Hi, the regional hospital stores are putting out a tender for driverless forklifts, and I want us to bid. They can't staff the night shift, so pallets pile up at goods-in. They want a truck that fetches a pallet, crosses the building and puts it away with nobody on board. Plan on 300 trucks a year.

It has to carry 1,500 kg with the middle of the load 500 mm from the fork face, and lift it to 3 m in 40 s or less. Pallets go up to 1,200 x 1,000 mm and are taken from the long side, off the floor or off rack beams. Many are boarded all round underneath, with fork openings from 22 to 122 mm above the floor. The fork mounting must be ISO 2328 class 2A, because they swap forks with their other trucks. Doorways and the loading bay limit us to 1.2 m wide, 2.8 m long with forks, 2.5 m high while travelling and 3 t empty. Floors are dry and indoors, with ramps up to 2%. They want at least 1 m/s on the long runs with a full pallet.

Nurses and porters walk the same corridors, so it has to meet ISO 3691-4, and anyone must be able to stop it or drive it aside by hand. It should work 4 hours between charges and go and charge itself. If it's ever found flat, a normal truck charger with a DIN 43589 plug must bring it back. Their own fitters will look after it with ordinary tools, and the tender scores that.

## Design

**What would tip it over**

The boarded pallets settle the layout first. A stacker with support legs under its forks cannot put them through a pallet that is boarded all round. Legs outside a 1,200 mm pallet would make the truck about 1,400 mm wide, against a limit of 1,200. So nothing stands under the load, and the truck balances it with its own weight.

I put the load axle as far forward as I can, 130 mm behind the fork face. The load then sits 630 mm ahead of the axle: 1,500 kg × 0.63 m = 945 kg m. I want the truck to hold down at least 1.4 times that. I specify 2,400 kg as a first figure, with the centre of gravity estimated at 565 mm behind the axle. That gives 1,356 kg m, or 1.43 times. My tally of the pieces comes nearer 2,700 kg, which gives 1.6.

About 1,010 kg of this is ballast: four wide slabs, 80 mm thick, round the drive wheel's well, and six small ones at the left stern that balance the hydraulic pack on the right. Cast iron would need a pattern and take 9% more room for the same mass, so I use flame-cut S235 plate.

**Three metres of lift through a 2.5 m doorway**

A single pair of uprights would have to guide the carriage's top roller, 445 mm above the fork's underside, and so would stand about 3.4 m tall. Three stages would work, but add another frame and chain set that the doorway doesn't ask for. Two stages do it. The inner mast rises 1,500 mm on its cylinders, and two leaf chains lift the carriage twice as far. At carrying height the truck is 2,220 mm tall.

The cylinders carry load and carriage twice and the inner mast once, 35.4 kN in all. Two of 45 mm bore have 3,181 mm², so they need 11.1 MPa before friction; the relief valve opens at 16.5. One central cylinder would need a 64 mm bore and, between the uprights, would stand in the way of the bar that anchors the chains to the carriage, so I put one outside each upright. A 3.5 cm³ pump at 2,900 rpm raises the carriage at about 100 mm/s.

Each chain pulls (1,500 + 195) × 9.81 / 2 = 8.3 kN, against a strength of 49 kN. The load hangs 740 mm ahead of the chains. That is 10.9 kN m over carriage rollers 350 mm apart, or 15.6 kN on each roller from the load alone. At full lift the two roller pairs between the masts are only 352 mm apart, and I estimate 15.7 kN on each roller there. Longer uprights would cost height, so the rollers' rating and the flanges' bending have to be worked out for that load.

The mast hangs on trunnions and tilts 2° forward and 4° back, so that a load leans against the backrest in travel. With the mast upright, the load's moment about the trunnions is 14.7 kN × 0.815 m = 12 kN m. Two 40 mm cylinders, 775 mm lower, hold it with 15.5 kN, which is 6.2 MPa.

The uprights are rolled channel, sawn and drilled. The ties and lugs are laser-cut S355, welded on. The carriage bars are bright flat bar with milled lips to class 2A, 407 mm apart over the lips, and the forks are bought. Lowered, the forks fill 45 to 85 mm above the floor, inside the pallet's opening.

**One wheel that drives, steers and brakes**

Two driven load wheels would brake well in both directions. But the slot beside the mast is 106 mm wide and the wheel fills 100 of it, which leaves no room beside it for a motor and gearbox. So one 250 mm wheel at the stern drives and steers, 1,040 mm behind the load axle.

On a 2% ramp, with 2% for rolling, 4,200 kg needs 1.65 kN, or 206 N m at the wheel. The motor gives 8.5 × 28 × 0.9 = 214 N m continuously and 500 N m at peak. At 600°/s the wheel runs 1.3 m/s. Turning it on the spot under the empty truck scrubs about 14.4 kN × 0.6 × 20 mm = 173 N m; the servo, its 40:1 head and the 96:18 gears give 235 N m.

The load wheels each carry about 1,820 kg laden with the forks low, and I estimate 1,900 kg with them raised and tilted forward. The tyres are rated for 2,000 kg, which leaves room for a load about 50 mm off centre and not much more. That is too thin on an estimate, so the tyres need a higher rating.

The price of this layout is braking. The load wheels have no brakes, and stopping forks first takes weight off the one wheel that does. I estimate 2.3 kN of grip then, with the forks low. I check the stop on a 3% slope, to have a margin over the 2% ramps. The slope pulls 1.2 kN, and with 0.2 s of response the truck stops from 0.3 m/s in about 0.23 m. So the safety controller allows full speed only stern first with the forks low, 0.3 m/s forks first, and 0.1 m/s with the forks raised.

The 25 mm drive plate carries the slewing bearing and the steering servo in seats milled in one set-up, which fixes the gear mesh. The motor's cables run in a loop with 580 mm free, so a quarter turn twists them 155° a metre; they are rated for 180.

**People in the corridor**

A safety scanner at each stern corner looks about 110 mm above the floor, and a third looks forward under a carried load at 135 mm. The third stands on an arm of the chassis and not on the mast, so tilting doesn't aim it at the floor. With a stern scanner on the left alone, the right flank would lie in its shadow; only the switch edge would guard it, and that ends 430 mm behind the load axle. The swinging stern could hit someone standing there, so each flank has its own scanner, in a notch in the wall. The wiring then takes 25 sockets of the safety controller, so I use one with 30. The side beams still hide a strip beside each load wheel, up to about 150 mm wide. Each needs its own switch edge or sensor, which isn't in the model yet, and no truck goes among people before that is in and the scanners are tested, there above all. Two stop buttons stand on the top cover, and a pendant on the post drives the truck by hand.

**Power**

A 24 V, 300 Ah lithium iron phosphate battery holds 7.2 kWh. Using 80% over 4 hours allows 1.4 kW on average. It charges through two strips on the left flank at 200 A, a rate that a lead-acid battery of this size would not take. The DIN 43589 socket joins behind the charging contactor, so it works with the controls dead.

**Building and servicing 300 a year**

No press tool or casting pattern pays at this number. The chassis is laser-cut and flame-cut plate, bent and welded; the seats for the trunnion blocks are milled and the axle holes reamed after welding, so distortion doesn't reach them. Pins, axles and hubs are turned. Hood, top cover and console shell are vacuum-formed ABS, which gives large curved covers from one-sided moulds. Cylinders, gearbox, motors, battery and sensors are bought.

The drive unit is built on its plate and lowered in from above. Then come the tilt cylinders, wide ballast, mast, hydraulic pack, electrical panels, battery, stern slabs, deck, post, top cover, console and head, with the hood last. Two M8 screws and two magnets hold the hood. The battery lifts straight out once the top cover and one cross bar are off. But that cover goes on before the console and head, so with these in place it has to be worked forward round the post, close to the mast. It needs about 130 mm to clear the post and has about 60, so unless it can be tipped out, it must be split there. Hoses pass through an open corner of the power panel, to the right of its live parts.

**Against the brief**

- 1,500 kg at 500 mm, to 3 m: height met, as the forks' top reaches 3,085 mm; load not yet shown. Raised and tilted forward, I estimate that it tips on a 5.5% slope, against 4% in ISO 22915-2. The mast's flexing has to be worked in, and this needs a tilt test.
- Lift time: met, about 30 s against 40.
- Boarded pallets and class 2A forks: met, at 45 to 85 mm in 22 to 122, and 407 mm over the lips. The tips stand 70 mm out behind a 1,000 mm pallet; whether the racks leave room is to be asked.
- Width 1,066 mm, length 2,533 mm, travelling height 2,220 mm: met, against 1,200, 2,800 and 2,500. The largest pallet itself fills the 1,200, so the buyer must tell us the doorways' true width. With the mast tilted back they grow to about 2,590 mm long, forks lowered, and 2,225 mm high, which still fits.
- Mass: met, at 2,400 kg specified and about 2,700 kg by tally, against 3,000; to be weighed.
- 1 m/s laden: met stern first, at 1.3 m/s. Missed forks first, at 0.3 m/s, so long runs must be planned stern first.
- 2% ramps: 206 N m is well within the motor's 500 N m peak, but only 4% under its continuous torque, so the rolling drag has to be measured and the ramps' length asked; braking to be tested.
- 4 hours between charges: to be tested.
- Stopping and moving by hand: the stop buttons and the pendant are there; to be tested once the controllers are programmed.
- Charging by plug when flat: the socket and its wiring are there; whether a normal truck charger's voltage suits the lithium battery is to be tested.
- Fetching pallets and charging with nobody there: missed as yet. The truck has a navigation lidar on its head, a pallet camera on the carriage and docking sensors by the strips, but the software has still to be written. The charging dock has to be worked out: how it presses its contacts on the strips, takes up the truck's error in stopping, and goes live only with a truck in place. The model doesn't have the dock.
- ISO 3691-4: missed as yet, as the strips beside the load wheels that the stern scanners don't see still need their switch edges or sensors; then to be tested, above all there and for the stopping distances.
- Ordinary tools: met for the hood; to be tested for the electrical panels, which sit behind the drive motor and under the deck, and for taking off the top cover with console and head in place, and so for the 95 kg battery under it, which also needs a hoist; missed for the load wheels' tyres, which need a press. We therefore supply the load wheel as a complete spare, with tyre and bearings already on its hub; one M12 screw holds its axle.
- 300 a year: the processes suit it; the welding and assembly hours for six trucks a week have still to be worked out.

design.py (build123d, millimetres) builds the pieces and their assembly, and ends with product, the parts list, where each made piece names the folder of its shop programs. Its other words: bodies: what moves as one, the first standing still; joins: how the copies of a body hold; joints: a tree, each at 0 in the pose drawn; stops: copies that meet at the end of a range; loops: pins that close a linkage; couples: gears, screws, belts and cables; rolls: how it runs on the floor; springs: their two ends; cables: drawn only; order: each copy with the way it comes from, and how far; show: about six seconds of the product at work; along: threaded on before the wire is fixed; carries: the load of its use; yearly: how many are made in a year; spec: the ratings, loads, sizes and flows of such a product; drives: what moves each axis; tools: tool points with their payload. Part 1 of 6:

FILE: design.py
"""Driverless counterbalanced pallet stacker: 1,500 kg at 500 mm, lifted to 3 m.

The origin is on the floor under the load axle, and the forks point to +y. Of a pair, the left copy comes first.
"""

import math
from functools import cache

from build123d import *


SIDES = (-1, 1)
PITCH = {3: 0.5, 4: 0.7, 5: 0.8, 6: 1, 8: 1.25, 10: 1.5, 12: 1.75, 16: 2, 20: 2.5}  # ISO 261
CLEAR = {3: 3.4, 4: 4.5, 5: 5.5, 6: 6.6, 8: 9, 10: 11, 12: 13.5, 16: 17.5, 20: 22}  # ISO 273
PANEL_THREAD, PANEL_HOLE = 22, 22.5  # IEC 60947-5-1 controls and lamps
FINE_PITCH, NIPPLE = 1, 6  # of IEC 60947-5-2 barrel sensors; DIN 71412 grease nipples
LEAD_IN, SHEET_T, WASHER_T = 1, 3, 1.6

# Chassis
FLOOR_Z, FLOOR_T, FLOOR_X, FLOOR_Y, FLOOR_R = 55, 25, 496, -1296, 72
SOLE_Z = FLOOR_Z + FLOOR_T
BODY_X, WALL_T, SKIRT_Z, STERN_Y = 440, 10, 300, -1242
ROOM_X = BODY_X - WALL_T
CREASE_X, FACET, CORNER_R, WALL_BEND_R = 240, 21, 110, 25
FRONT_Y, FRONT_LEAN, FRONT_T, FRONT_H = -255, 4, 20, 905
FLANK_Y, FLANK_BOW, FLANK_BOW_Z, FLANK_TOP, FLANK_TOP_BOW, FLANK_R = -1000, 5000, 350, (-860, 1116), 1750, 70
BEAM_T, BEAM_TOP = 35, [(-995, 273, 25), (-900, 270, 300), (-560, 230, 600), (-300, 216, 600)]
HATCH_X, HATCH_Z, FINGER_X, FINGER_H = 165, 90, 80, 14
HATCH_SCREWS = [(x, z) for x in (-141, 141) for z in (125, 278)]
LIFTING_STUDS, STUD_HOLE = [(-405, 1012), (-866, 1047)], 30
NOTCH_X, NOTCH_Y, NOTCH_Z = 335, -1088, 190
HOSE_SLOT, HOSE_SLOT_Z, HOSE_NOTCH_Z, POD_GLAND = (160, 60, 25), 880, 291, (408, 165)  # ways through the front wall
GRIP_X, GRIP_H, GRIP_LANE, GRIP_SCREW, GRIP_WELL = 100, 20, 12, 32, (10, 5)
MAST_LINES = [(8, -18), (8, -7), (5, 4), (10, 16)]  # size and height of each line in the cord grip
PAD_AT, PAD_D, PAD_H = (370, -1150), 80, 35  # anti-tip pads
ACCESS, ACCESS_Z, ACCESS_COVER, ACCESS_SCREWS = (380, 200, 25), 240, (450, 240, 10), (420, 160)  # the way to the tilt cylinders
FAN_X, FAN_ZS, FAN_D, FAN_W, FAN_SCREW = -170, (735, 890), 120, 144, 124

# Load wheels
WHEEL_D, WHEEL_W, WHEEL_X, HUB_D, AXLE_D, WHEEL_GAP = 210, 100, 413, 160, 40, 3
AXLE_Z = WHEEL_D / 2
WHEEL_BEARING, AXLE_WASHER_T, SEAT_PRESS = (40, 80, 18), 10, 0.03  # 6208
TYRE_PRESS = 0.2  # the tyre's steel band on the hub
BRACKET_T, COVER_PLATE_T, GUARD_T, GUARD_Y, GUARD_Z, GUARD_R = 25, 10, 8, -130, 225, 32
GUARD_X, GUARD_W = WHEEL_X - WHEEL_GAP, WHEEL_W + 2 * WHEEL_GAP
DISC_X, DISC_D, DISC_T = GUARD_X + GUARD_W + COVER_PLATE_T, 120, 5
AXLE_L, AXLE_HEAD, AXLE_BEVEL = DISC_X - GUARD_X + BRACKET_T - 1, 56, 2
POD_AT, POD_W, POD_L, POD_H, POD_T, POD_SCREW, POD_SLOT = (472, -47), 120, 80, 132, 3, (24, 20), (64, 32, 15)

# Bumper and scanner
EDGE_X, EDGE_Y, EDGE_Z, EDGE_D, EDGE_R = 515, -1315, 70, 36, 92
BUMPER_FRONT, BUMPER_SPLIT, BUMPER_GAP, BUMPER_T = -430, -1040, 12, 6
STRIP_SCREW_X, STRIP_SCREW_YS = 488, (-460, -735, -1010)
BUMPER_SCREWS = [(s * x, y) for s in SIDES for x, y in ((478, -1068), (478, -1090), (335, -1255), (120, -1275))]
SCANNER_AT, SCANNER_TURN, SCANNER_W, SCANNER_PIVOT, SCANNER_FOOT = (428, -1225), 45, 80, 72, 62
SCANNER_T, SCANNER_LEG, SCANNER_TOE, SCANNER_SCREW_YS = 5, 68, SCANNER_FOOT + 9, (0, 20)
FRONT_SCANNER_Y, SCANNER_ARM_Z, SCANNER_ARM_T = -38, 97, 10  # on the chassis, over the mast base

# Hood and top cover
HOOD_T, COVER_T, SEAM_Y, SEAM, DRAFT = 3.8, 4, -868, 2, 3
HOOD_Y, HOOD_BOW, HOOD_X, HOOD_CORNER_R, CREASE_R = -1238, 2250, 430, 100, 80
HOOD_TOP, COVER_TOP, ROOF_BOW, SHOULDER_R = (-800, 1166), (-1020, 1169), 2500, 50
RECESS, RECESS_Z, RECESS_X, RECESS_FLARE, RECESS_R = 20, 485, 208, 4, 32
BROW_R, LIP_R, ROOT_R = 50, 12, 6
HOOD_SCREWS, HOOD_SEAT_Y, DIMPLE_D = [(-150, 370), (150, 370)], -1226, 22
NOSE_Y, NOSE_Z, NOSE_R = -290, 1010, 85
PILLARS, PILLAR_HS = [(x, y) for y in (-815, -715) for x in (-180, 180)], {"Long standoff": 80, "Short standoff": 70}
STOP_X, STOP_Y, COLLAR_T = 350, -810, 2
CATCH_X, MAGNET_D, MAGNET_H, BOND = 160, 25, 7, 0.1  # they hold the top of the hood
BUFFER_X, BUFFER_Y, BUFFER, COVER_BAR_W = 150, -520, (30, 40), 40  # they carry the front of the top cover

# Charging contacts
CHARGE_AT, CHARGE_L, CHARGE_H, CHARGE_T, CHARGE_RAMP, CHARGE_WELL = (-463, 403), 366, 188, 20, 17, 18
STRIP_L, STRIP_W, STRIP_T, STRIP_Z, STRIP_SINK, STRIP_R, CHARGE_SCREW = 258, 40, 8, 44, 6, 6, 103
STRIP_POCKET = (STRIP_L + 1, STRIP_W + 1, STRIP_R + 0.5)
STRIP_END, STRIP_COUNTERSINK = 110, 9  # ISO 10642 M4
CHARGE_SLOT, CHARGE_SLOT_SINK = (2 * CHARGE_SCREW + 24, 24, 11), 2
TERMINAL, CABLE_LUG = (12, 60), (48, 15, 4)  # the stud; the lug's reach, barrel and palm
STUD_WASHER, LUG_SPRING = (13, 24, 2.5), (13, 29, 3)  # ISO 7089; DIN 6796, pressed flat
DOCK_SENSORS, DOCK_SCREW = [(-393, 265), (-525, 265)], 12
INLET_AT, INLET, INLET_L, INLET_SLEEVE, INLET_POLE, INLET_SCREWS = (-715, 470), (84, 44, 4), 60, 10, 22, (112, 40)  # DIN 43589 socket for charging by hand

# Drive and steering
STEER_Y, DRIVE_D, DRIVE_W = -1040, 250, 80
WELL_X, WELL_T, WELL_Y, WELL_Z, WELL_D, WELL_FRONT_T = 190, 25, -850, 358, 360, 20
WELL_SCREW_YS, DRIVE_PLATE_T, DRIVE_DOWEL = (-1185, -1085, -985, -885), 25, (10, 40)
DRIVE_Z = WELL_Z + DRIVE_PLATE_T
MODULE, RING_TEETH, PINION_TEETH, BACKLASH, RING_Z, RING_T, PINION_W = 3, 96, 18, 0.15, 295, 25, 29
PINION_ANGLE, PINION_BORE, PINION_WASHER_T, KEY_W, KEYWAY, KEYWAY_R = 135, 20, 4, 6, 12.8, 0.5  # DIN 6885 A 6 x 6
TOPPING = 0.15  # off the teeth, so that the pinion comes out through its motor's seat
PAN, PAN_T, PAN_SCREWS = (372, 356), 2, (336, 310)
SLEW_BORE, SLEW_RACE, SLEW_D, SLEW_H, INNER_PCD, OUTER_PCD = 150, 204, 270, 34, 176, 240
SLEW_SEAT, SLEW_NIPPLE, GREASE_WAY, GREASE_WAY_D = 4, (0, -OUTER_PCD / 2), (-150, 25), 20
FLANGE_Z, FLANGE_D, FLANGE_T, MOTOR_PILOT, MOTOR_PCD = RING_Z + RING_T + SLEW_H, 200, 36, 110, 180
FLANGE_WELL = (18, 11)
MOTOR_Z, MOTOR_D, MOTOR_H, BRAKE_H, BRAKE_PCD = FLANGE_Z + FLANGE_T, 160, 230, 50, 112
COUNTER_X, HELICAL_RATIO, BEVEL_RATIO, WHEEL_PCD = -85.5, 14 / 3, 6, 80
SERVO_NOSE, SERVO_SCREW, MARK_Z, SWITCH_NOSE, SWITCH_GAP = 60, 70, 268, 22.5, 2
TERMINAL_BOX_Y, TERMINAL_BOX_Z, LOOP_SCREW = 104, MOTOR_H - 30, 18
LOOP_LINES = [(5, -26), (11, -14), (11, 0), (11, 14), (6, 26)]  # size and place of brake lead, phases and encoder lead in the steering loop
LOOP_X, LOOP_Z, LOOP_T, LOOP_KNEE_Z, LOOP_CLAMP_SCREW = -32, 995, 5, 675, 39
TURNING_CLAMP_Z, FIXED_CLAMP_Z = 800, 700

# Ballast, battery, hydraulic pack and electrics
SLAB_T, SLABS, STERN_SLABS, SLAB_X, SLAB_Y, SLAB_TAIL = 80, 4, 6, 395, -535, -1190
SLAB_WELL_X = WELL_X + WELL_T + 15
BALLAST_Z = SOLE_Z + SLABS * SLAB_T
STERN_Z = BALLAST_Z + STERN_SLABS * SLAB_T
TIE_RODS, STERN_RODS, ROD_HOLE = [(-345, -580), (345, -580), (290, -1112)], [(-305, -1060), (-305, -900)], 24
TIE_ROD_L, STERN_ROD_L, ROD_END = 380, 860, 36
TRAY_T, TRAY_X, TRAY_YS, BATTERY_Y, BATTERY = 8, 392, (-620, -350), -485, (580, 250, 400)
BATTERY_SCREWS = [(x, y) for x in (-310, 310) for y in (-30, 90)]
PACK_AT, PACK_SCREWS, PUMP_SCREWS, PUMP_Y, PUMP_D = (310, -923), (120, 292), 108, 48, 90
TANK_W, TANK_L, TANK_H, MANIFOLD_W, MANIFOLD_H, PUMP_MOTOR_H = 170, 260, 256, 130, 70, 230
VALVE_YS, VALVE_L, PORT_XS, PORT_Z, PUMP_STUD_X = (-48, -16, 16, 48), 55, (2, 27, 52), 20, -30
LEAK_XS, LEAK_PORT_Z, GAUGE_X, GAUGE_L = (22, 40), 54, -30, 50
RAIL_Y, RAIL_W, RAIL_T, PANEL_X, PANEL_SCREW_X = -650, 30, 10, 422, 409
POWER_PANEL, CONTROL_PANEL, PANEL_EDGE = (420, 710, 8), (720, 1000, 3), 25  # foot, top, thickness
UNIT_FOOT, UNIT_EDGE, CLINCH_HOLE = 4, 8, 6.4
STUD_PITCH, STUD_H, PLUG_PITCH, PLUG_ROW, PLUG_H = 28, 22, 24, 20, 12  # an M10 stud takes two lugs, spring washer and nut
SINK, SINK_BASE, SINK_SCREWS = (160, 140, 32), 5, (146, 100)
POWER_UNITS = {  # width, height, depth, places, power studs, sockets
    "Inverter": (190, 140, 55, [(-60, 615), (160, 615)], 5, 6),
    "Steering drive": (150, 90, 40, [(-280, 635)], 2, 3),
    "Contactor": (100, 60, 70, [(190, 475), (-305, 475)], 2, 1),
    "Charging fuse": (100, 44, 35, [(-192, 475)], 2, 0),
    "Steering fuse": (84, 30, 30, [(-202, 548)], 2, 0),
    "Logic fuse": (84, 30, 30, [(-90, 462)], 2, 0),
    "Plus bar": (132, 30, 50, [(35, 458)], 4, 0),
    "Minus bar": (228, 30, 50, [(30, 524)], 7, 0),
}
CONTROL_UNITS = {
    "Computer": (240, 150, 60, [(-255, 905)], 0, 4),
    "Safety controller": (180, 130, 80, [(-40, 930)], 0, 30),
    "Vehicle controller": (170, 110, 45, [(150, 925)], 0, 15),
    "Ethernet switch": (120, 110, 35, [(315, 925)], 0, 9),
    "Fuse holder": (120, 44, 35, [(192, 745)], 2, 0),
    "Converter": (160, 70, 45, [(-160, 770)], 2, 5),
    "Brake relay": (104, 44, 45, [(-320, 770)], 0, 3),
    "Hybrid coupler": (104, 44, 25, [(335, 750)], 0, 3),
}
ISOLATOR_AT, KNOB_D = (-735, 795), 50
ISOLATOR = {"Isolator": (100, 70, 45, [ISOLATOR_AT], 2, 0)}
UNITS = {**POWER_UNITS, **CONTROL_UNITS, **ISOLATOR}
PANEL_SLOT, MAST_WAY, BATTERY_WAY = (100, 44, 20), (345, 835), (205, 835)
HOSE_WAY = (285, 590)
POLES, BMS_PLUG, POLE_H = [(170, -85), (240, -85)], (205, -85), 22
BOARD_AT, BOARD, BOARD_HOLES, BOARD_LIFT = (20, 790), (170, 110, 1.6), (160, 100), 10
HEADERS, HEADER_PITCH = {"supply": (-64, -42, 1), "safe": (-16, -42, 2), "bus": (62, 42, 2), "lamps": (-40, 42, 7), "coils": (40, -42, 6)}, 4.2  # place, columns
DECK_Z, DECK_T, DECK_YS, LEDGE, DECK_SCREW_YS = 1052, 20, (-885, -690), 30, (-835, -775, -715)
GYRO_AT, HORN_AT, RADIO_AT, SMALL_SCREW = (-270, -740), (270, -740), (262, -853), 35  # the radio sends through the plastic covers

# Post, console and head
POST_Y, POST_FRONT, POST_X, POST_TAPER, POST_LEAN, POST_T = -858, -730, 105, 2, 4, 4
POST_FOOT_T, POST_CAP_T, HEAD_Z = 12, 8, 1968
POST_Z = DECK_Z + POST_FOOT_T
POST_H = HEAD_Z - POST_CAP_T - POST_Z
POST_SCREWS = [(x, y) for x in (-125, 125) for y in (-855, -740)]
HEAD_SCREWS = [(x, y) for x in (-92, 92) for y in (-872, -780)]
DUCT_Y, DUCT, HEAD_DOWEL = -824, (110, 40), (5, 14)
HEAD_DOWELS = [(x, DUCT_Y) for x, _ in HEAD_SCREWS[::2]]
CONSOLE_AT, CONSOLE_LEAN, CONSOLE, CONSOLE_R, CONSOLE_T, CONSOLE_DRAFT = (-880, 1425), 5, (376, 360, 60), 32, 3, 4
SCREEN_V, BEZEL, SCREEN, WINDOW, SCREEN_SCREWS = 25, (282, 230, 12), (246, 185), (262, 208), (236, 160)
GASKET_T, GASKET_GAP = 3, 2  # foam under the bezel, free and fitted
SHEET_PLAY = 0.06  # for the scatter of formed sheet
CONSOLE_TOP = CONSOLE[2] + 2 * SHEET_PLAY
BUTTON_V, BUTTON_PITCH, LEGEND_T, SOCKET_AT = -140, 59, 1.5, (-110, 25)
SOCKET_SEAL, SOCKET_GAP = (PANEL_HOLE, 34, 2), 1.7  # rubber under the socket's flange, free and fitted
SIDE_PAD, SIDE_PAD_V, SIDE_PAD_R = (CONSOLE[0] + 12, 210, 42), 35, 12
WEDGE_X, WEDGE_T, WEDGE_SCREW_VS, CONSOLE_DUCT = 55, 12, (-110, 60), (-100, 50)
HEAD_X, HEAD_YS, HEAD_H, HEAD_R, HEAD_BASE_T, HEAD_T = 210, (-965, -685), 110, 40, 6, 3
HEAD_FLOOR = HEAD_Z + HEAD_BASE_T
LID_Z = HEAD_FLOOR + HEAD_H
LID_SCREWS = [(x, y) for x in (-180, 180) for y in (-925, -710)]
HEAD_VENT, HEAD_VENT_AT = (50, 10, 4), (135, -945)
HEAD_SEAM_W, HEAD_SEAM_X, HEAD_BRIDGE = 6, 198, 20
BLANK_SCREWS = [(s * x, y) for s in SIDES for x, y in ((65, -905), (125, -905), (150, -830))]
ARM_X, ARM_Y, ARM_H, ARM_R, ARM_SCREW = 305, -932, 64, 12, (260, 30)
ARM_MID, ARM_HALF = (ARM_Y + HEAD_YS[1]) / 2, (HEAD_YS[1] - ARM_Y) / 2
ARM_LAMP_Y, ARM_LAMP_Z, ARM_DUCT = 45, 32, 28
SPOT_AIM, LINE_AIM = (55, 25), (52, 65)  # reach and dip
HEAD_FITTINGS = {"White lamp": (-92, 2026), "Rear camera": (-42, 2022), "Spot lamp": (20, 2036), "Sounder": (108, 2012)}
DOME_Y, DOME_SCREWS = -810, (48, 36)
PENDANT_Y, PENDANT_Z, PENDANT_OUT, HOLDER_SCREWS = -812, 1677, 58, [(-14, -50), (14, -50)]
TRIGGER_X, TRIGGER_W, LEAD_SLOT = 28, 16, 16

# Mast
MAST_X, MAST_Y, MAST_TOP, UPRIGHT_TOP = 325, -85, 2000, 2045
CHANNEL_H, CHANNEL_W, CHANNEL_T, NEST = 140, 45, 15, 48
MAST_BACK, MAST_FRONT = MAST_Y - CHANNEL_H / 2, MAST_Y + CHANNEL_H / 2
INNER_X, CARRIAGE_X = MAST_X - NEST, MAST_X - 2 * NEST
STROKE, RAISED = 1500, 130
INNER_TOP, INNER_L, INNER_TIE_ZS, INNER_TIE_T = 2188, 1970, (140, 240), 12
INNER_Z = INNER_TOP - INNER_L
ROLLER, ROLLER_HUB, STUB_HOLE, STUB_COLLAR, STUB_L = (55, 109.8, 29), 24, 50, 2, 31
SIDE_ROLLER, SIDE_PLAY, CUP_D, CUP_Z, CUP_SHIM, PEG_X, PEG_D = (12, 34, 24), 0.2, 44, -5, (30, 42, 1), 10, 4
SIDE_ROLLER_Z = NEST - CHANNEL_T - SIDE_PLAY - SIDE_ROLLER[1] / 2
TRACK_W, TRACK_T, TRACK_FOOT, TRACK_BEVEL = 30, 15, 350, 3  # the rail on each inner upright
BACK_PAD, BACK_PAD_STEM, BACK_PAD_X, BACK_PLAY = (20, 5), 10, 30, 0.3
TRACK_Y = MAST_BACK + CHANNEL_T + BACK_PAD[1] + BACK_PLAY + TRACK_T
FOOT_ROLLER, TOP_ROLLER_Y, TOP_ROLLER_Z, FLANGE_END_Z = 55, TRACK_Y + CHANNEL_H / 2 - CHANNEL_T, 1995, 1820
PIVOT_Y, PIVOT_Z, PIVOT_D, BUSH_D, LUG_T = -185, 925, 50, 58, 20
PIVOT_SPIGOT, PIVOT_PLAY, BUSH_PRESS, GREASE_GROOVE, BLOCK_DOWEL, DOWEL_PROUD = 45, 0.3, 0.05, 4, (12, 30), 12
CHEEK_X, CHEEK_T, CHEEK_Z, BLOCK_L, BLOCK_H, BLOCK_SCREW = 355, 30, 873, 116, 100, 43
BUSH_FLANGE = 5
TRUNNION_SHIM = (PIVOT_D + 0.1, 62, CHEEK_X - BUSH_FLANGE - SIDE_PLAY - MAST_X - LUG_T)  # DIN 988
CHEEK_PINS, CHEEK_PIN_D = [(-215, 200), (-215, 720)], 8  # they locate it in the welding fixture
TILT_X, TILT_YS, TILT_Z, TILT_PIN, TILT_BUSH_D, TILT_LUG_T, CLEVIS_W = 300, (-484, -189), 150, 25, 28, 20, 44
TIE_Z, TIE_T, TIE_YS, GUSSET_T = 1714, 25, (-246, -180), 8
HOIST_HOLE, HOIST_HOLE_AT = 22, (-60, 1767)
CROSS_ZS, CROSS_Y, CROSS_T = (970, 1045), -175, 20
CROWN_X, CROWN_YS, CROWN_T, CROWN_CUT, BAND_T, BAND_H = 415, (-262, -55), 25, 48, 6, 105
RAM_X, RAM_Z, BARREL_D, ROD_D, SEAT_T = 360, 370, 55, 35, 25
BORE_D, TILT_BORE_D = 45, 40
RAM_PORT, RAM_SPIGOT, PORT_SEAL, VALVE_H = 22, 36, (22.7, 30, 2), 40  # ISO 9974-1 M22 x 1.5
VALVE_Z = RAM_Z - SEAT_T - PORT_SEAL[2]
VALVE_REACH, VALVE_TURN, NECK_H, SPOUT_L, UNION, UNION_H, UNION_GRIP = 55, 48, 40, 25, 18, 15, 9  # ISO 8434-1 12L, M18 x 1.5
SPOUT_D, GALLERY_D, GALLERY_Z, BANJO_GROOVE = 16, 8, -24, (27, 10)  # ISO 8434-1 10L, M16 x 1.5, and the valve block's oil ways
LEAK_Z, LEAK_OUT, LEAK_D, HOSE_TIE_ZS, HOSE_TIE_T = 1920, 42, 8, (1360, 1280), 1.2
LEAK_Y = (BARREL_D + LEAK_D) / 2 + HOSE_TIE_T
CLAMP_X, CLAMP, CLAMP_PITCH = 250, (30, 36, 13.5), 20  # DIN 3015-1, group 1a
PIPE_Y, PIPE_Z, PIPE_D, PIPE_WALL, PIPE_R, PIPE_GRIP = CROSS_Y - CROSS_T - CLAMP[2], 1065, 12, 1.5, 30, 7
CHAIN_X, SHEAVE_Y, SHEAVE_Z, CHAIN_R, CHAIN_T = 188, -165, 2070, 55, 15
SHEAVE_D, SHEAVE_W, SHEAVE_GAP, HANGER_T, SHEAVE_BEARING = 120, 30, 35, 12, (30, 62, 24)
SHEAVE_SPACER_T, PIN_END_PLAY = 5, 0.6
PULLEY_D, PULLEY_W, PULLEY_R = 170, 28, 76
PULLEY_X = CHAIN_X - SHEAVE_GAP / 2 - HANGER_T - 0.5 - PULLEY_W / 2
GLAND_Y = -228
WIRE_AT, WIRE_DRUM, WIRE_SCREW, WIRE_END = (-115, -113), 40, 58, 12  # draw-wire encoder
ENCODER_AT = (WIRE_AT[0], WIRE_AT[1] - WIRE_DRUM)
HEIGHT_SWITCH_AT = (-268, MAST_BACK - SWITCH_GAP - SWITCH_NOSE, 300)  # it sees the inner upright while the forks are under 470
SPLIT_PIN_Z = -117  # under the face of the anchor's plate

# Carriage to ISO 2328 class 2A, forks and backrest
FORK_Z, FORK_X, FORK_L, FORK_W, FORK_T = 305, 280, 1070, 100, 40
BAR_Y, BAR_X, BAR_H, BAR_T, LIP_T, LIP_H, LIP_SLOPE, LATCH_PITCH, LATCH_W = 90, 395, 100, 40, 16, 13, 20, 45, 16
LOWER_BAR_X = 370  # it comes down between the wheel brackets
BAR_FOOT = FORK_Z + 76
BAR_TOP = BAR_FOOT + 407
BAR_BACK, FORK_FACE = BAR_Y - BAR_T, BAR_Y + FORK_T
GATE_W, GATE_H, GATE_R, LATCH_D, HOOK_H = 120, 32, 5, LATCH_W - 0.4, 30
LATCH_THREAD, LATCH_TOP, LATCH_STEM, LATCH_STROKE, LATCH_SPRING_ZS = 24, 12, 8, 14, (-21, 8)
TIP_NOTCH, TIP_Z, TIP_SENSOR = (24, 45), FORK_T - 6, (8, 20)
TIP_Y = FORK_T + FORK_L - TIP_NOTCH[1]
SENSOR_X = 88  # inside the forks at their narrowest notch
HEEL_Z, HEEL_SENSOR = FORK_Z + FORK_T + 8, (18, 36)  # level with the pallet's deck boards
CARRIAGE_ROLLERS, ROLLER_PLATE_T, ANCHOR_Z, WEB_T = (FORK_Z + 95, FORK_Z + 445), 20, FORK_Z + 190, 10
EYE_Z, EYE_SCREW, CAMERA_SCREW, JUNCTION_SCREW = FORK_Z + 280, 28, 62, 95
JUNCTION, JUNCTION_PITCH = (170, 70, 42), 30
EAR_T, EAR_ZS, TOP_RAIL, BACKREST_BOLTS, BACKREST_FOOT_T = 20, (648, 862), (40, 6), [(78, 675), (78, 838)], 10
BACKREST_X, BACKREST_ZS, BACKREST_RAIL_Z, BACKREST_R, FLAT_W, FLAT_T, SLAT_PITCH = 474, (735, 1254), 965, 32, 30, 8, 142
PALLET = (1000, 1050, 120)


def tan(angle):
    return math.tan(math.radians(angle))


def polar(radius, angle):
    return radius * math.cos(math.radians(angle)), radius * math.sin(math.radians(angle))


def ring(pcd, count, start=0):
    return [polar(pcd / 2, start + 360 * k / count) for k in range(count)]


def grid(w, h, u=0, v=0):
    """The corners of a rectangle about (u, v); two places if one side is 0."""
    return sorted({(u + a * w / 2, v + b * h / 2) for a in SIDES for b in SIDES})


def plan(z=0):
    return Plane.XY.offset(z)


def side(x=0):
    return Plane.YZ.offset(x)


def rear(y=0):
    """Sketched in x and z, facing the stern."""
    return Plane.XZ.offset(-y)


def flank(s, x, y, z):
    """Upright on the left (-1) or right (1), facing outward."""
    return Plane((s * x, y, z), (0, s, 0), (s, 0, 0))


def both(half):
    """A whole outline from its right half."""
    return [*half, *((-u, *rest) for u, *rest in reversed(half))]


def outline(plane, corners, inset=0):
    """A sketch through corners (u, v) or (u, v, radius)."""
    with BuildSketch() as sketch:
        with BuildLine():
            Polyline(*[c[:2] for c in corners], close=True)
        make_face()
        for u, v, radius in (c for c in corners if len(c) > 2):
            fillet(sketch.vertices().sort_by_distance((u, v, 0))[0], radius)
        if inset:
            offset(amount=-inset, kind=Kind.INTERSECTION)
    face = sketch.face()
    return plane * (face if face.normal_at().Z > 0 else -face)


def rectangle(plane, w, h, r=0, at=(0, 0)):
    with BuildSketch() as sketch:
        with Locations(at):
            RectangleRounded(w, h, r) if r else Rectangle(w, h)
    return plane * sketch.face()


def discs(plane, d, spots=((0, 0),)):
    with BuildSketch() as sketch:
        with Locations(*spots):
            Circle(d / 2)
    return [plane * face for face in sketch.faces()]


def hexagon(plane, flats):
    with BuildSketch() as sketch:
        RegularPolygon(flats / 2, 6, major_radius=False)
    return plane * sketch.face()


def section(*corners):
    """Half a turned section, as (diameter, z)."""
    return outline(Plane.XZ, [(d / 2, *rest) for d, *rest in corners])


def drill(plane, spots, d, depth=None):
    with Locations(*on(plane, spots)):
        Hole(d / 2, depth)


def tap(plane, spots, d, depth):
    """Blind threads, drilled three pitches deeper."""
    drill(plane, spots, d, depth)
    drill(plane, spots, round(d - PITCH[d], 1), depth + 3 * PITCH[d])


def on(plane, spots=((0, 0),), flip=False):
    return [plane.location * Pos(u, v) * Rot(180 * flip, 0, 0) for u, v in spots]


def pair(x, y, z, flip=False):
    """Left and right, each with its z outward, or inward if flipped."""
    return [flank(s, x, y, z).location * Rot(0, 180 * flip, 0) for s in SIDES]


def plates(x, t):
    """Left and right places of a plate sketched from the side, t thick outside x."""
    return [Pos(-x - t, 0, 0), Pos(x, 0, 0)]


def opposed(x, y, z):
    """Left and right, the left one turned half round."""
    return [Pos(s * x, y, z) * Rot(0, 0, 90 - 90 * s) for s in SIDES]


def front_at(z):
    return FRONT_Y - (z - SOLE_Z) * tan(FRONT_LEAN)


def post_half(z):
    return POST_X - (z - POST_Z) * tan(POST_TAPER)


def gear_outline(teeth):
    """Involute teeth of 20 degrees, the first on +x; the radius that the hob leaves in their roots is left out"""
    pitch = MODULE * teeth / 2
    base, root, tip = pitch * math.cos(math.radians(20)), pitch - 1.25 * MODULE, pitch + MODULE - TOPPING
    involute = lambda r: math.degrees(math.tan(math.acos(base / r)) - math.acos(base / r))
    half = lambda r: 90 / teeth - math.degrees(BACKLASH / 2 / pitch) + involute(pitch) - involute(max(r, base))
    radii = [max(base, root) + (tip - max(base, root)) * (k / 4) ** 1.5 for k in range(5)]
    with BuildLine() as tooth:
        for s in SIDES:
            Spline(*[polar(r, s * half(r)) for r in radii])
            if root < base:
                Line(*[polar(r, s * half(r)) for r in (root, base)])
        CenterArc((0, 0), tip, -half(tip), 2 * half(tip))
        CenterArc((0, 0), root, half(root), 360 / teeth - 2 * half(root))
    return Face(Wire([edge.rotate(Axis.Z, 360 * k / teeth) for k in range(teeth) for edge in tooth.edges()]))


PINION_XY = polar(MODULE * (RING_TEETH + PINION_TEETH) / 2, PINION_ANGLE)
SERVO_SCREWS = [(PINION_XY[0] + u, PINION_XY[1] + v) for u, v in ring(SERVO_SCREW * math.sqrt(2), 4)]
CONSOLE_FACE = Plane(Pos(0, *CONSOLE_AT) * Rot(90 - CONSOLE_LEAN, 0, 0))
SOCKET_FACE = Plane(Pos(SOCKET_AT[1] * tan(CONSOLE_DRAFT) - CONSOLE[0] / 2, *SOCKET_AT) * Rot(0, CONSOLE_DRAFT - 90, 0))
HOLDER_FACE = Plane(flank(-1, post_half(PENDANT_Z), PENDANT_Y, PENDANT_Z).location * Rot(-POST_TAPER, 0, 0))
CHARGE_FACE = flank(-1, BODY_X, *CHARGE_AT)
CORNERS = [Plane(Pos(s * SCANNER_AT[0], SCANNER_AT[1], SOLE_Z + BUMPER_T) * Rot(0, 0, s * SCANNER_TURN)) for s in SIDES]
CORNER_SCREWS = grid(2 * SCANNER_FOOT, 22)
STOP_LEAN = math.degrees(math.asin((STOP_Y - COVER_TOP[0]) / ROOF_BOW))
STOP_FACE = Plane(Pos(0, COVER_TOP[0], COVER_TOP[1] - ROOF_BOW) * Rot(-STOP_LEAN, 0, 0) * Pos(0, 0, ROOF_BOW))
COVER_SEATS = [Pos(*at, DECK_Z + list(PILLAR_HS.values())[k // 2] + COVER_T) for k, at in enumerate(PILLARS)]
PIPE_X, NECK_Y = (a + b for a, b in zip((RAM_X, MAST_Y), polar(VALVE_REACH, VALVE_TURN)))
SPOUT = Plane(Pos(VALVE_REACH, 0, HOSE_NOTCH_Z - VALVE_Z) * Rot(0, 0, -VALVE_TURN) * Rot(90, 0, 0))
PIPE_PATH = both([(PIPE_X, NECK_Y, VALVE_Z + NECK_H - PIPE_GRIP), (PIPE_X, NECK_Y, PIPE_Z), (PIPE_X, PIPE_Y, PIPE_Z)])
CLAMP_SCREWS = grid(2 * CLAMP_X, CLAMP_PITCH, 0, PIPE_Z)
BACKREST_PATH = both([(x, FORK_FACE - FLAT_W / 2, z) for x, z in ((BAR_X + EAR_T + BACKREST_FOOT_T, BACKREST_ZS[0]), *((BACKREST_X, z) for z in BACKREST_ZS))])
LATCH_XS = [s * (FORK_X + k * LATCH_PITCH) for s in SIDES for k in range(-2, 2)]
LIP_ROOT = LIP_T + LIP_H * tan(LIP_SLOPE)
ACCESS_AT, FANS = (0, ACCESS_Z - SOLE_Z), [(FAN_X, z - SOLE_Z) for z in FAN_ZS]
POWER_SCREWS = both([(PANEL_SCREW_X, HOSE_WAY[1] + PANEL_EDGE), (PANEL_SCREW_X, POWER_PANEL[1] - PANEL_EDGE)]) + [(-PANEL_SCREW_X, POWER_PANEL[0] + PANEL_EDGE)]
CONTROL_SCREWS = both([(PANEL_SCREW_X, CONTROL_PANEL[0] + PANEL_EDGE), (PANEL_SCREW_X, CONTROL_PANEL[1] - PANEL_EDGE)])
BOARD_SCREWS = grid(*BOARD_HOLES) + grid(0, BOARD_HOLES[1])
BOARD_POSTS = [(BOARD_AT[0] + u, BOARD_AT[1] + v) for u, v in BOARD_SCREWS]


# ---- Chassis


def make_floor_plate():
    toe = GUARD_Y + 2 * GUARD_T
    with BuildPart() as floor:
        extrude(outline(plan(FLOOR_Z), both([(CHEEK_X - 15, FRONT_Y, 12), (CHEEK_X - 15, toe, 12), (BODY_X + BEAM_T, toe), (BODY_X + BEAM_T, BUMPER_FRONT + 20), (FLOOR_X, BUMPER_FRONT), (FLOOR_X, FLOOR_Y, FLOOR_R)])), FLOOR_T)
        drill(plan(), [(0, STEER_Y)], WELL_D)
        drill(plan(), TIE_RODS + STERN_RODS, 20)
        drill(plan(), both([PAD_AT]), 12)
        drill(plan(), BUMPER_SCREWS + both([(STRIP_SCREW_X, y) for y in STRIP_SCREW_YS]), 6)
    return floor.part


def flank_outline(grow=0):
    """The black flank from the side; the red covers are trimmed to it."""
    with BuildSketch() as sketch:
        add(outline(plan(), [(STERN_Y, SOLE_Z), (FRONT_Y, SOLE_Z), (front_at(COVER_TOP[1]), COVER_TOP[1]), (STERN_Y, COVER_TOP[1])]))
        with Locations((FLANK_TOP[0], FLANK_TOP[1] - FLANK_TOP_BOW)):
            Circle(FLANK_TOP_BOW, mode=Mode.INTERSECT)
        with Locations((FLANK_Y + FLANK_BOW, FLANK_BOW_Z)):
            Circle(FLANK_BOW, mode=Mode.INTERSECT)
        add(outline(plan(), [(STERN_Y - 10, SOLE_Z), (SEAM_Y, SOLE_Z), (SEAM_Y, SKIRT_Z), (STERN_Y - 10, SKIRT_Z)]))
        fillet([v for v in sketch.vertices() if v.Y > SOLE_Z + 1 and v.X > STERN_Y], FLANK_R)
        if grow:
            offset(amount=grow, kind=Kind.INTERSECTION)
    return side() * sketch.face()


def skirt_plan(z, inset=0):
    return outline(plan(z), both([(CREASE_X, STERN_Y, WALL_BEND_R), (BODY_X, STERN_Y + (BODY_X - CREASE_X) * tan(FACET), CORNER_R), (BODY_X, 0)]), inset)


@cache
def plain_wall():
    """Flank and skirt in one plate, rolled round the stern."""
    with BuildPart() as wall:
        extrude(skirt_plan(0), COVER_TOP[1])
        extrude(skirt_plan(0, WALL_T), COVER_TOP[1], mode=Mode.SUBTRACT)
        extrude(flank_outline(), 2 * BODY_X, mode=Mode.INTERSECT)
        split(bisect_by=side(HATCH_X))
        drill(side(BODY_X), LIFTING_STUDS, STUD_HOLE)
        extrude(rectangle(side(BODY_X), BUMPER_GAP, 20, 3, (BUMPER_SPLIT - BUMPER_GAP / 2, SOLE_Z)), -WALL_T, mode=Mode.SUBTRACT)  # for the bumper's leads
        square = [(NOTCH_X - reach * tan(FACET), STERN_Y + (NOTCH_X - CREASE_X) * tan(FACET) + reach) for reach in (-20, 20)]
        extrude(outline(plan(), [*square, (NOTCH_X, NOTCH_Y), (FLOOR_X, NOTCH_Y), (FLOOR_X, STERN_Y)]), NOTCH_Z, mode=Mode.SUBTRACT)  # for the stern scanner
    return wall.part


def make_right_wall():
    plain = plain_wall()
    with BuildPart() as wall:
        add(plain)
        drill(side(BODY_X), [ISOLATOR_AT], KNOB_D + 2)
        drill(side(BODY_X), unit_screws(ISOLATOR) + grid(*INLET_SCREWS, *INLET_AT), 5)
        extrude(rectangle(side(BODY_X), INLET[0] + 2, INLET[1] + 2, INLET[2] + 1, INLET_AT), -WALL_T, mode=Mode.SUBTRACT)
    return wall.part


def make_left_wall():
    right = plain_wall()
    with BuildPart() as wall:
        mirror(right, Plane.YZ)
        drill(CHARGE_FACE, grid(2 * CHARGE_SCREW, 0), 8)
        drill(CHARGE_FACE, [(0, 0)], 4)
        drill(CHARGE_FACE, grid(0, 2 * STRIP_Z), 36)  # air round the live studs
        drill(side(-BODY_X), [p for at in DOCK_SENSORS for p in grid(2 * DOCK_SCREW, 0, *at)], 4)
        drill(side(-BODY_X), [(y, z + 14) for y, z in DOCK_SENSORS], 10)
    return wall.part


def make_front_wall():
    arch, notch = TILT_Z - SOLE_Z + 70, HOSE_NOTCH_Z - SOLE_Z
    with BuildPart() as wall:
        extrude(outline(rear(), both([(TILT_X - 40, 0), (TILT_X - 40, arch, 20), (TILT_X + 40, arch, 20), (TILT_X + 40, 0), (ROOM_X, 0), (ROOM_X, FRONT_H)])), FRONT_T)
        extrude(rectangle(rear(), 76, 44, 15, (ROOM_X, notch)), FRONT_T, mode=Mode.SUBTRACT)
        drill(rear(), both([POD_GLAND]), 12)
        extrude(rectangle(rear(), *HOSE_SLOT, (0, HOSE_SLOT_Z - SOLE_Z)), FRONT_T, mode=Mode.SUBTRACT)
        extrude(rectangle(rear(), *ACCESS, ACCESS_AT), FRONT_T, mode=Mode.SUBTRACT)
        drill(rear(), FANS, FAN_D)
        drill(rear(), grid(*ACCESS_SCREWS, *ACCESS_AT) + [p for at in FANS for p in grid(FAN_SCREW, FAN_SCREW, *at)], 6)
        tap(rear(-FRONT_T), grid(0, 2 * GRIP_SCREW, GRIP_X, HOSE_SLOT_Z - SOLE_Z), 5, 12)
    return wall.part


def make_access_cover():
    with BuildPart() as cover:
        extrude(rectangle(plan(), *ACCESS_COVER), SHEET_T)
        drill(plan(), grid(*ACCESS_SCREWS), CLEAR[6])
    return cover.part


def make_filter_fan():
    """It blows into the body; the air leaves past the motors, through the drive wheel's well."""
    with BuildPart() as fan:
        extrude(rectangle(plan(), FAN_W, FAN_W, 6), UNIT_FOOT)
        revolve(section((0, -28), (45, -28), (45, 0), (FAN_D - 7, 0), (FAN_D - 7, -28), (FAN_D - 1, -28), (FAN_D - 1, 12, 3), (0, 12)))
        extrude([rectangle(plan(), 80, 8, at=at[::-1]) for at in row(7, 11, 0)], 12, mode=Mode.SUBTRACT)
        drill(plan(), grid(FAN_SCREW, FAN_SCREW), CLEAR[6])
    return fan.part


def make_cord_grip(lines, screw):
    """Its two halves are drawn as one"""
    with BuildPart() as grip:
        extrude(rectangle(plan(), 20, 2 * screw + 16, 3), GRIP_H)
        with Locations(*on(plan(GRIP_H), grid(0, 2 * screw))):
            CounterBoreHole(CLEAR[5] / 2, GRIP_WELL[0] / 2, GRIP_WELL[1])
        for d, v in lines:
            drill(side(), [(v, GRIP_LANE)], d)
    return grip.part


def make_side_beam():
    with BuildPart() as beam:
        extrude(outline(side(), [(GUARD_Y, SOLE_Z), (BEAM_TOP[0][0], SOLE_Z), *BEAM_TOP, (GUARD_Y, GUARD_Z - 22)]), BEAM_T)
    return beam.part


def cheek_outline(top=CHEEK_Z):
    nose, heel = PIVOT_Y + BLOCK_L / 2, PIVOT_Y - BLOCK_L / 2
    return outline(side(), [(FRONT_Y, SOLE_Z), (nose - 30, SOLE_Z), (nose - 30, RAM_Z), (nose, CHEEK_Z - 150), (nose, top), (heel, top), (heel, CHEEK_Z - 60, 30), (front_at(CHEEK_Z - 120), CHEEK_Z - 120)])


def make_mast_cheek():
    with BuildPart() as cheek:
        extrude(cheek_outline(), CHEEK_T)
        drill(side(), CHEEK_PINS, CHEEK_PIN_D)
        tap(plan(CHEEK_Z), grid(0, 2 * BLOCK_SCREW, CHEEK_T / 2, PIVOT_Y), 16, 30)
        drill(plan(CHEEK_Z), [(CHEEK_T / 2, PIVOT_Y)], BLOCK_DOWEL[0], BLOCK_DOWEL[1] - DOWEL_PROUD + 4)
    return cheek.part


def make_wheel_bracket():
    top = GUARD_Z - GUARD_T / 2
    with BuildPart() as bracket:
        extrude(outline(side(), [(FRONT_Y, SOLE_Z), (-95, SOLE_Z, 15), (-45, AXLE_Z - 50, 20), (50, AXLE_Z - 50, 45), (50, AXLE_Z + 35, 30), (5, top, 15), (front_at(top), top)]), BRACKET_T)
        drill(side(), [(0, AXLE_Z)], AXLE_D)
    return bracket.part


def make_wheel_guard():
    toe, inner_y, inner_z = 10, GUARD_Y + GUARD_T, GUARD_Z - GUARD_T
    with BuildPart() as guard:
        extrude(outline(side(), [(GUARD_Y, SOLE_Z), (GUARD_Y, GUARD_Z, GUARD_R), (toe, GUARD_Z), (toe, inner_z), (inner_y, inner_z, GUARD_R - GUARD_T), (inner_y, SOLE_Z)]), GUARD_W)
    return guard.part


def make_wheel_plate():
    with BuildPart() as plate:
        extrude(outline(side(), [(GUARD_Y, SOLE_Z, 8), (GUARD_Y, GUARD_Z, GUARD_R), (12, GUARD_Z, 5), (50, AXLE_Z + 20, 30), (45, AXLE_Z - 50, 40), (-45, AXLE_Z - 62, 30)]), COVER_PLATE_T)
        drill(side(), [(0, AXLE_Z)], AXLE_D)
    return plate.part


def make_well_cheek():
    with BuildPart() as cheek:
        extrude(outline(side(), [(WELL_Y, SOLE_Z), (WELL_Y, WELL_Z), (STERN_Y + 30, WELL_Z), (STERN_Y + WALL_T, SKIRT_Z - 10), (STERN_Y + WALL_T, SOLE_Z)]), WELL_T)
        tap(plan(WELL_Z), [(WELL_T / 2, y) for y in WELL_SCREW_YS], 12, 25)
        drill(plan(WELL_Z), [(WELL_T / 2, STEER_Y)], DRIVE_DOWEL[0], DRIVE_DOWEL[1] / 2 + 4)
        drill(side(), [(STEER_Y, MARK_Z)], 12)
    return cheek.part


def make_well_front():
    with BuildPart() as plate:
        extrude(outline(rear(WELL_Y + WELL_FRONT_T), both([(WELL_X + WELL_T - 10, SOLE_Z), (WELL_X + WELL_T - 10, WELL_Z - 15)])), WELL_FRONT_T)
    return plate.part


def make_hatch_post():
    with BuildPart() as post:
        extrude(outline(rear(), [(-16, SOLE_Z), (36, SOLE_Z), (36, SKIRT_Z - 5), (-16, SKIRT_Z - 5, 5)]), WALL_T / 2, both=True)
        drill(rear(), [(0, z) for _, z in HATCH_SCREWS[:2]], 8)
    return post.part


def make_hatch():
    """Through the notch in its top edge, fingers reach behind the hood's foot."""
    with BuildPart() as hatch:
        extrude(outline(rear(STERN_Y + WALL_T), both([(90, HATCH_Z + 28, 10), (105, HATCH_Z, 5), (HATCH_X - SEAM, HATCH_Z, 3), (HATCH_X - SEAM, SKIRT_Z, 3), (FINGER_X + FINGER_H, SKIRT_Z, 5), (FINGER_X, SKIRT_Z - FINGER_H, 10)])), WALL_T)
        drill(rear(STERN_Y), HATCH_SCREWS, CLEAR[8])
    return hatch.part


def make_tilt_lug():
    high = TILT_Z - SOLE_Z
    with BuildPart() as lug:
        extrude(outline(side(), both([(26, 0), (26, high + 26, 24)])), TILT_LUG_T / 2, both=True)
        drill(side(), [(0, high)], TILT_BUSH_D)
    return lug.part


def make_panel_rail():
    with BuildPart() as rail:
        extrude(rectangle(plan(POWER_PANEL[0]), RAIL_W, RAIL_T), CONTROL_PANEL[1] - POWER_PANEL[0])
        drill(rear(), [(PANEL_SCREW_X - ROOM_X + RAIL_W / 2, z) for x, z in POWER_SCREWS + CONTROL_SCREWS if x < 0], 8)
    return rail.part


def make_deck_ledge():
    with BuildPart() as ledge:
        Box(LEDGE, DECK_SCREW_YS[-1] - DECK_SCREW_YS[0] + 30, LEDGE)
        drill(plan(), [(PANEL_SCREW_X - ROOM_X + LEDGE / 2, y - DECK_SCREW_YS[1]) for y in DECK_SCREW_YS], 8)
    return ledge.part


def make_cover_bar():
    with BuildPart() as bar:
        Box(2 * PANEL_X, COVER_BAR_W, DECK_T)
        drill(plan(), grid(2 * PANEL_SCREW_X, 0), CLEAR[8])
        drill(plan(), grid(2 * BUFFER_X, 0), 8)
    return bar.part

def make_cover_buffer():
    d, high = BUFFER
    with BuildPart() as buffer:
        revolve(section((0, -20), (8, -20), (8, 0), (d, 0), (d, high, 4), (0, high)))
    return buffer.part


def make_lifting_stud():
    spigot = STUD_HOLE - 0.4
    with BuildPart() as stud:
        revolve(section((0, -7), (spigot - 2, -7), (spigot, -6), (spigot, 0), (62, 0), (62, 4), (58, 6), (32, 6), (32, 26), (52, 26), (52, 36), (48, 38), (0, 38)))
    return stud.part


def make_tip_pad():
    with BuildPart() as pad:
        revolve(section((CLEAR[12], 0), (PAD_D - 2, 0), (PAD_D, 1), (PAD_D, PAD_H - 8), (PAD_D - 16, PAD_H), (24, PAD_H), (24, PAD_H - 18), (CLEAR[12], PAD_H - 18)))
    return pad.part


# ---- Load wheels and the sensor pods over them


def make_wheel_hub():
    seat, wide = WHEEL_BEARING[1] - SEAT_PRESS, WHEEL_BEARING[2]
    with BuildPart() as hub:
        revolve(section((seat - 8, 0), (HUB_D, 0), (HUB_D, WHEEL_W / 2 - 3), (HUB_D - 2, WHEEL_W / 2), (seat + 2 * LEAD_IN, WHEEL_W / 2), (seat, WHEEL_W / 2 - LEAD_IN), (seat, WHEEL_W / 2 - wide), (seat - 8, WHEEL_W / 2 - wide)))
        mirror(about=Plane.XY)
    return hub.part


def make_load_tyre():
    with BuildPart() as tyre:
        revolve(section((HUB_D - TYRE_PRESS, -WHEEL_W / 2), (WHEEL_D, -WHEEL_W / 2, 4), (WHEEL_D, WHEEL_W / 2, 4), (HUB_D - TYRE_PRESS, WHEEL_W / 2)))
    return tyre.part


def axle_section():
    d = AXLE_D - 0.02
    return section((0, -AXLE_L), (d - 2 * LEAD_IN, -AXLE_L), (d, 3 - AXLE_L), (d, 0), (AXLE_HEAD, 0), (AXLE_HEAD, DISC_T - AXLE_BEVEL), (AXLE_HEAD - 2 * AXLE_BEVEL, DISC_T), (0, DISC_T))


def make_wheel_axle():
    """Its solid head bears on the wheel plate and takes the screw's preload; the weld in the head's bevel only carries the hub disc, and is dressed flush."""
    with BuildPart() as axle:
        revolve(axle_section())
        tap(plan(-AXLE_L), [(0, 0)], 12, 24)
    return axle.part


def make_ring(bore, d, t):
    with BuildPart() as part:
        extrude(discs(plan(), d), t)
        Hole(bore / 2)
    return part.part


def make_hub_disc():
    return make_ring(AXLE_HEAD + 0.2, DISC_D, DISC_T)


def make_axle_washer():
    return make_ring(CLEAR[12], 54, AXLE_WASHER_T)


def make_wheel_spacer():
    return make_ring(AXLE_D + 0.4, 51, WHEEL_GAP)


def make_distance_tube():
    long = WHEEL_W - 2 * WHEEL_BEARING[2]
    with BuildPart() as tube:
        revolve(section((42, 0), (49, 0), (50, 0.5), (50, long - 0.5), (49, long), (42, long), (41, long - 0.5), (41, 0.5)))
    return tube.part


def make_pod_tube():
    with BuildPart() as tube:
        extrude(rectangle(plan(), POD_W, POD_L, 2 * POD_T), POD_H)
        extrude(rectangle(plan(), POD_W - 2 * POD_T, POD_L - 2 * POD_T, POD_T), POD_H, mode=Mode.SUBTRACT)
        drill(rear(-POD_L / 2), both([POD_SCREW]), CLEAR[6], POD_T)
        drill(rear(-POD_L / 2), [(0, POD_H / 2)], 10, POD_T)
        drill(rear(POD_L / 2), [(0, POD_H / 2)], PANEL_HOLE, POD_T)
    return tube.part


def make_pod_lid():
    with BuildPart() as lid:
        extrude(rectangle(plan(), POD_W - POD_T, POD_L - POD_T, 1.5 * POD_T), POD_T)
        extrude(rectangle(plan(), *POD_SLOT), POD_T, mode=Mode.SUBTRACT)
    return lid.part


def make_pod_plug():
    edging = make_edging(POD_T, *POD_SLOT)
    with BuildPart() as plug:
        add(edging)
        extrude(rectangle(plan(), *POD_SLOT), -1.5)
    return plug.part


def make_pod_lug():
    with BuildPart() as lug:
        extrude(outline(rear(), both([(POD_SCREW[0] + 12, 0), (POD_SCREW[0] + 12, POD_SCREW[1] + 12, 5)])), -GUARD_T)
        drill(rear(), both([POD_SCREW]), 6)
    return lug.part


# ---- Bumper, scanner and charging contacts


def make_bumper_plate():
    with BuildPart() as plate:
        extrude(outline(plan(SOLE_Z), both([(EDGE_X, EDGE_Y, EDGE_R), (EDGE_X, BUMPER_SPLIT - BUMPER_GAP)])), BUMPER_T)
        extrude(skirt_plan(SOLE_Z, -9), BUMPER_T, mode=Mode.SUBTRACT)
        drill(plan(), BUMPER_SCREWS, CLEAR[6])
        for corner in CORNERS:
            drill(corner, CORNER_SCREWS, 5)
    return plate.part


def make_bumper_strip():
    inner, half = BODY_X + BEAM_T + 3 - EDGE_X, (BUMPER_FRONT - BUMPER_SPLIT) / 2
    with BuildPart() as strip:
        extrude(outline(plan(), [(0, -half), (0, half), (inner, half, 3), (inner, -half, 3)]), BUMPER_T)
        drill(plan(), [(STRIP_SCREW_X - EDGE_X, y - STRIP_SCREW_YS[1]) for y in STRIP_SCREW_YS], CLEAR[6])
    return strip.part


def edge_section(plane):
    """The hollow rubber of the switch edge, with a rebate for its carrier."""
    with BuildSketch() as sketch:
        Circle(EDGE_D / 2)
        with Locations((3, -2)):
            Circle(EDGE_D / 4, mode=Mode.SUBTRACT)
        with Locations((0, SOLE_Z - EDGE_Z)):
            Rectangle(EDGE_D, EDGE_D, align=(Align.MAX, Align.MIN), mode=Mode.SUBTRACT)
    return plane * sketch.face()


def make_rear_edge():
    start = (EDGE_X, BUMPER_SPLIT - BUMPER_GAP, EDGE_Z)
    with BuildPart() as edge:
        with BuildLine() as path:
            FilletPolyline(*both([start, (EDGE_X, EDGE_Y, EDGE_Z)]), radius=EDGE_R)
        sweep(edge_section(Plane(start, (1, 0, 0), (0, -1, 0))), path.line)
    return edge.part


def make_side_edge():
    with BuildPart() as edge:
        extrude(edge_section(rear()), (BUMPER_FRONT - BUMPER_SPLIT) / 2, both=True)
    return edge.part


def make_scanner_bracket():
    """Its leg stands in the scanner's blind 85 degrees, and its wings grip the case above the optics."""
    x, t, leg, toe = SCANNER_W / 2, SCANNER_T, SCANNER_LEG / 2, SCANNER_TOE
    low, top, tip = SCANNER_PIVOT - 12, SCANNER_PIVOT + 20, SCANNER_SCREW_YS[0] - 9
    with BuildPart() as bracket:
        extrude(outline(side(), [(-SCANNER_W, 0), (x + t, 0, 2 * t), (x + t, top), (x, top), (x, t, t), (-SCANNER_W, t)]), toe, both=True)
        extrude(outline(plan(), both([(leg, SCANNER_W), (leg, 20, 3), (toe, 20, 5), (toe, -22, 8), (35, -48, 30)])), top, mode=Mode.INTERSECT)
        extrude(outline(plan(low), both([(x + t, x + t, 2 * t), (x + t, tip), (x, tip), (x, x, t)])), top - low)
        drill(plan(t), CORNER_SCREWS, CLEAR[5], t)
        drill(side(), [(y, SCANNER_PIVOT) for y in SCANNER_SCREW_YS], CLEAR[5])
        drill(rear(), [(0, SCANNER_PIVOT)], 20)
    return bracket.part


def make_scanner_arm():
    """Welded to the front wall, it reaches between the uprights and holds the front scanner level, its plane 135 over the floor, whatever the mast's tilt."""
    with BuildPart() as arm:
        extrude(outline(plan(SCANNER_ARM_Z), both([(SCANNER_TOE, front_at(SCANNER_ARM_Z)), (SCANNER_TOE, FRONT_SCANNER_Y + 22, 8)])), SCANNER_ARM_T)
        drill(plan(), [(x, y + FRONT_SCANNER_Y) for x, y in CORNER_SCREWS], 5)
    return arm.part


def make_scanner():
    """It hangs optics down, so that its plane lies less than 150 over the floor: under a pallet at carrying height."""
    with BuildPart() as scanner:
        revolve(section((0, 6), (60, 6, 4), (76, 42), (78, 42), (78, 48), (0, 48)))
        extrude(rectangle(plan(48), SCANNER_W, SCANNER_W, 10), 52)
        extrude(rectangle(plan(100), SCANNER_W, 44, 4, (0, 16)), 14)
        extrude(rectangle(rear(-40), 38, 24, 3, (0, 72)), -1, mode=Mode.SUBTRACT)
        for s in SIDES:
            drill(side(s * SCANNER_W / 2), [(y, SCANNER_PIVOT) for y in SCANNER_SCREW_YS], 5, 10)
    return scanner.part


def make_scanner_display():
    with BuildPart() as display:
        extrude(rectangle(rear(-40), 38, 24, 3, (0, 72)), -1)
    return display.part


def make_charging_block():
    with BuildPart() as block:
        extrude(rectangle(plan(), CHARGE_L, CHARGE_H), CHARGE_T)
        chamfer(block.edges().group_by(Axis.Z)[-1], CHARGE_RAMP)
        for at in grid(0, 2 * STRIP_Z):
            extrude(rectangle(plan(CHARGE_T), *STRIP_POCKET, at), -STRIP_SINK, mode=Mode.SUBTRACT)
        extrude(rectangle(plan(CHARGE_T), *CHARGE_SLOT), -CHARGE_SLOT_SINK, mode=Mode.SUBTRACT)
        drill(plan(), grid(0, 2 * STRIP_Z), CLEAR[TERMINAL[0]])
        drill(plan(), grid(2 * CHARGE_SCREW, 0), CLEAR[8])
        drill(plan(), [(0, 0)], CLEAR[4])
        drill(plan(CHARGE_T), grid(2 * CHARGE_SCREW, 0), CHARGE_WELL, STRIP_SINK)
        tap(plan(CHARGE_T - STRIP_SINK), grid(2 * STRIP_END, 2 * STRIP_Z), 4, 9.2)
    return block.part
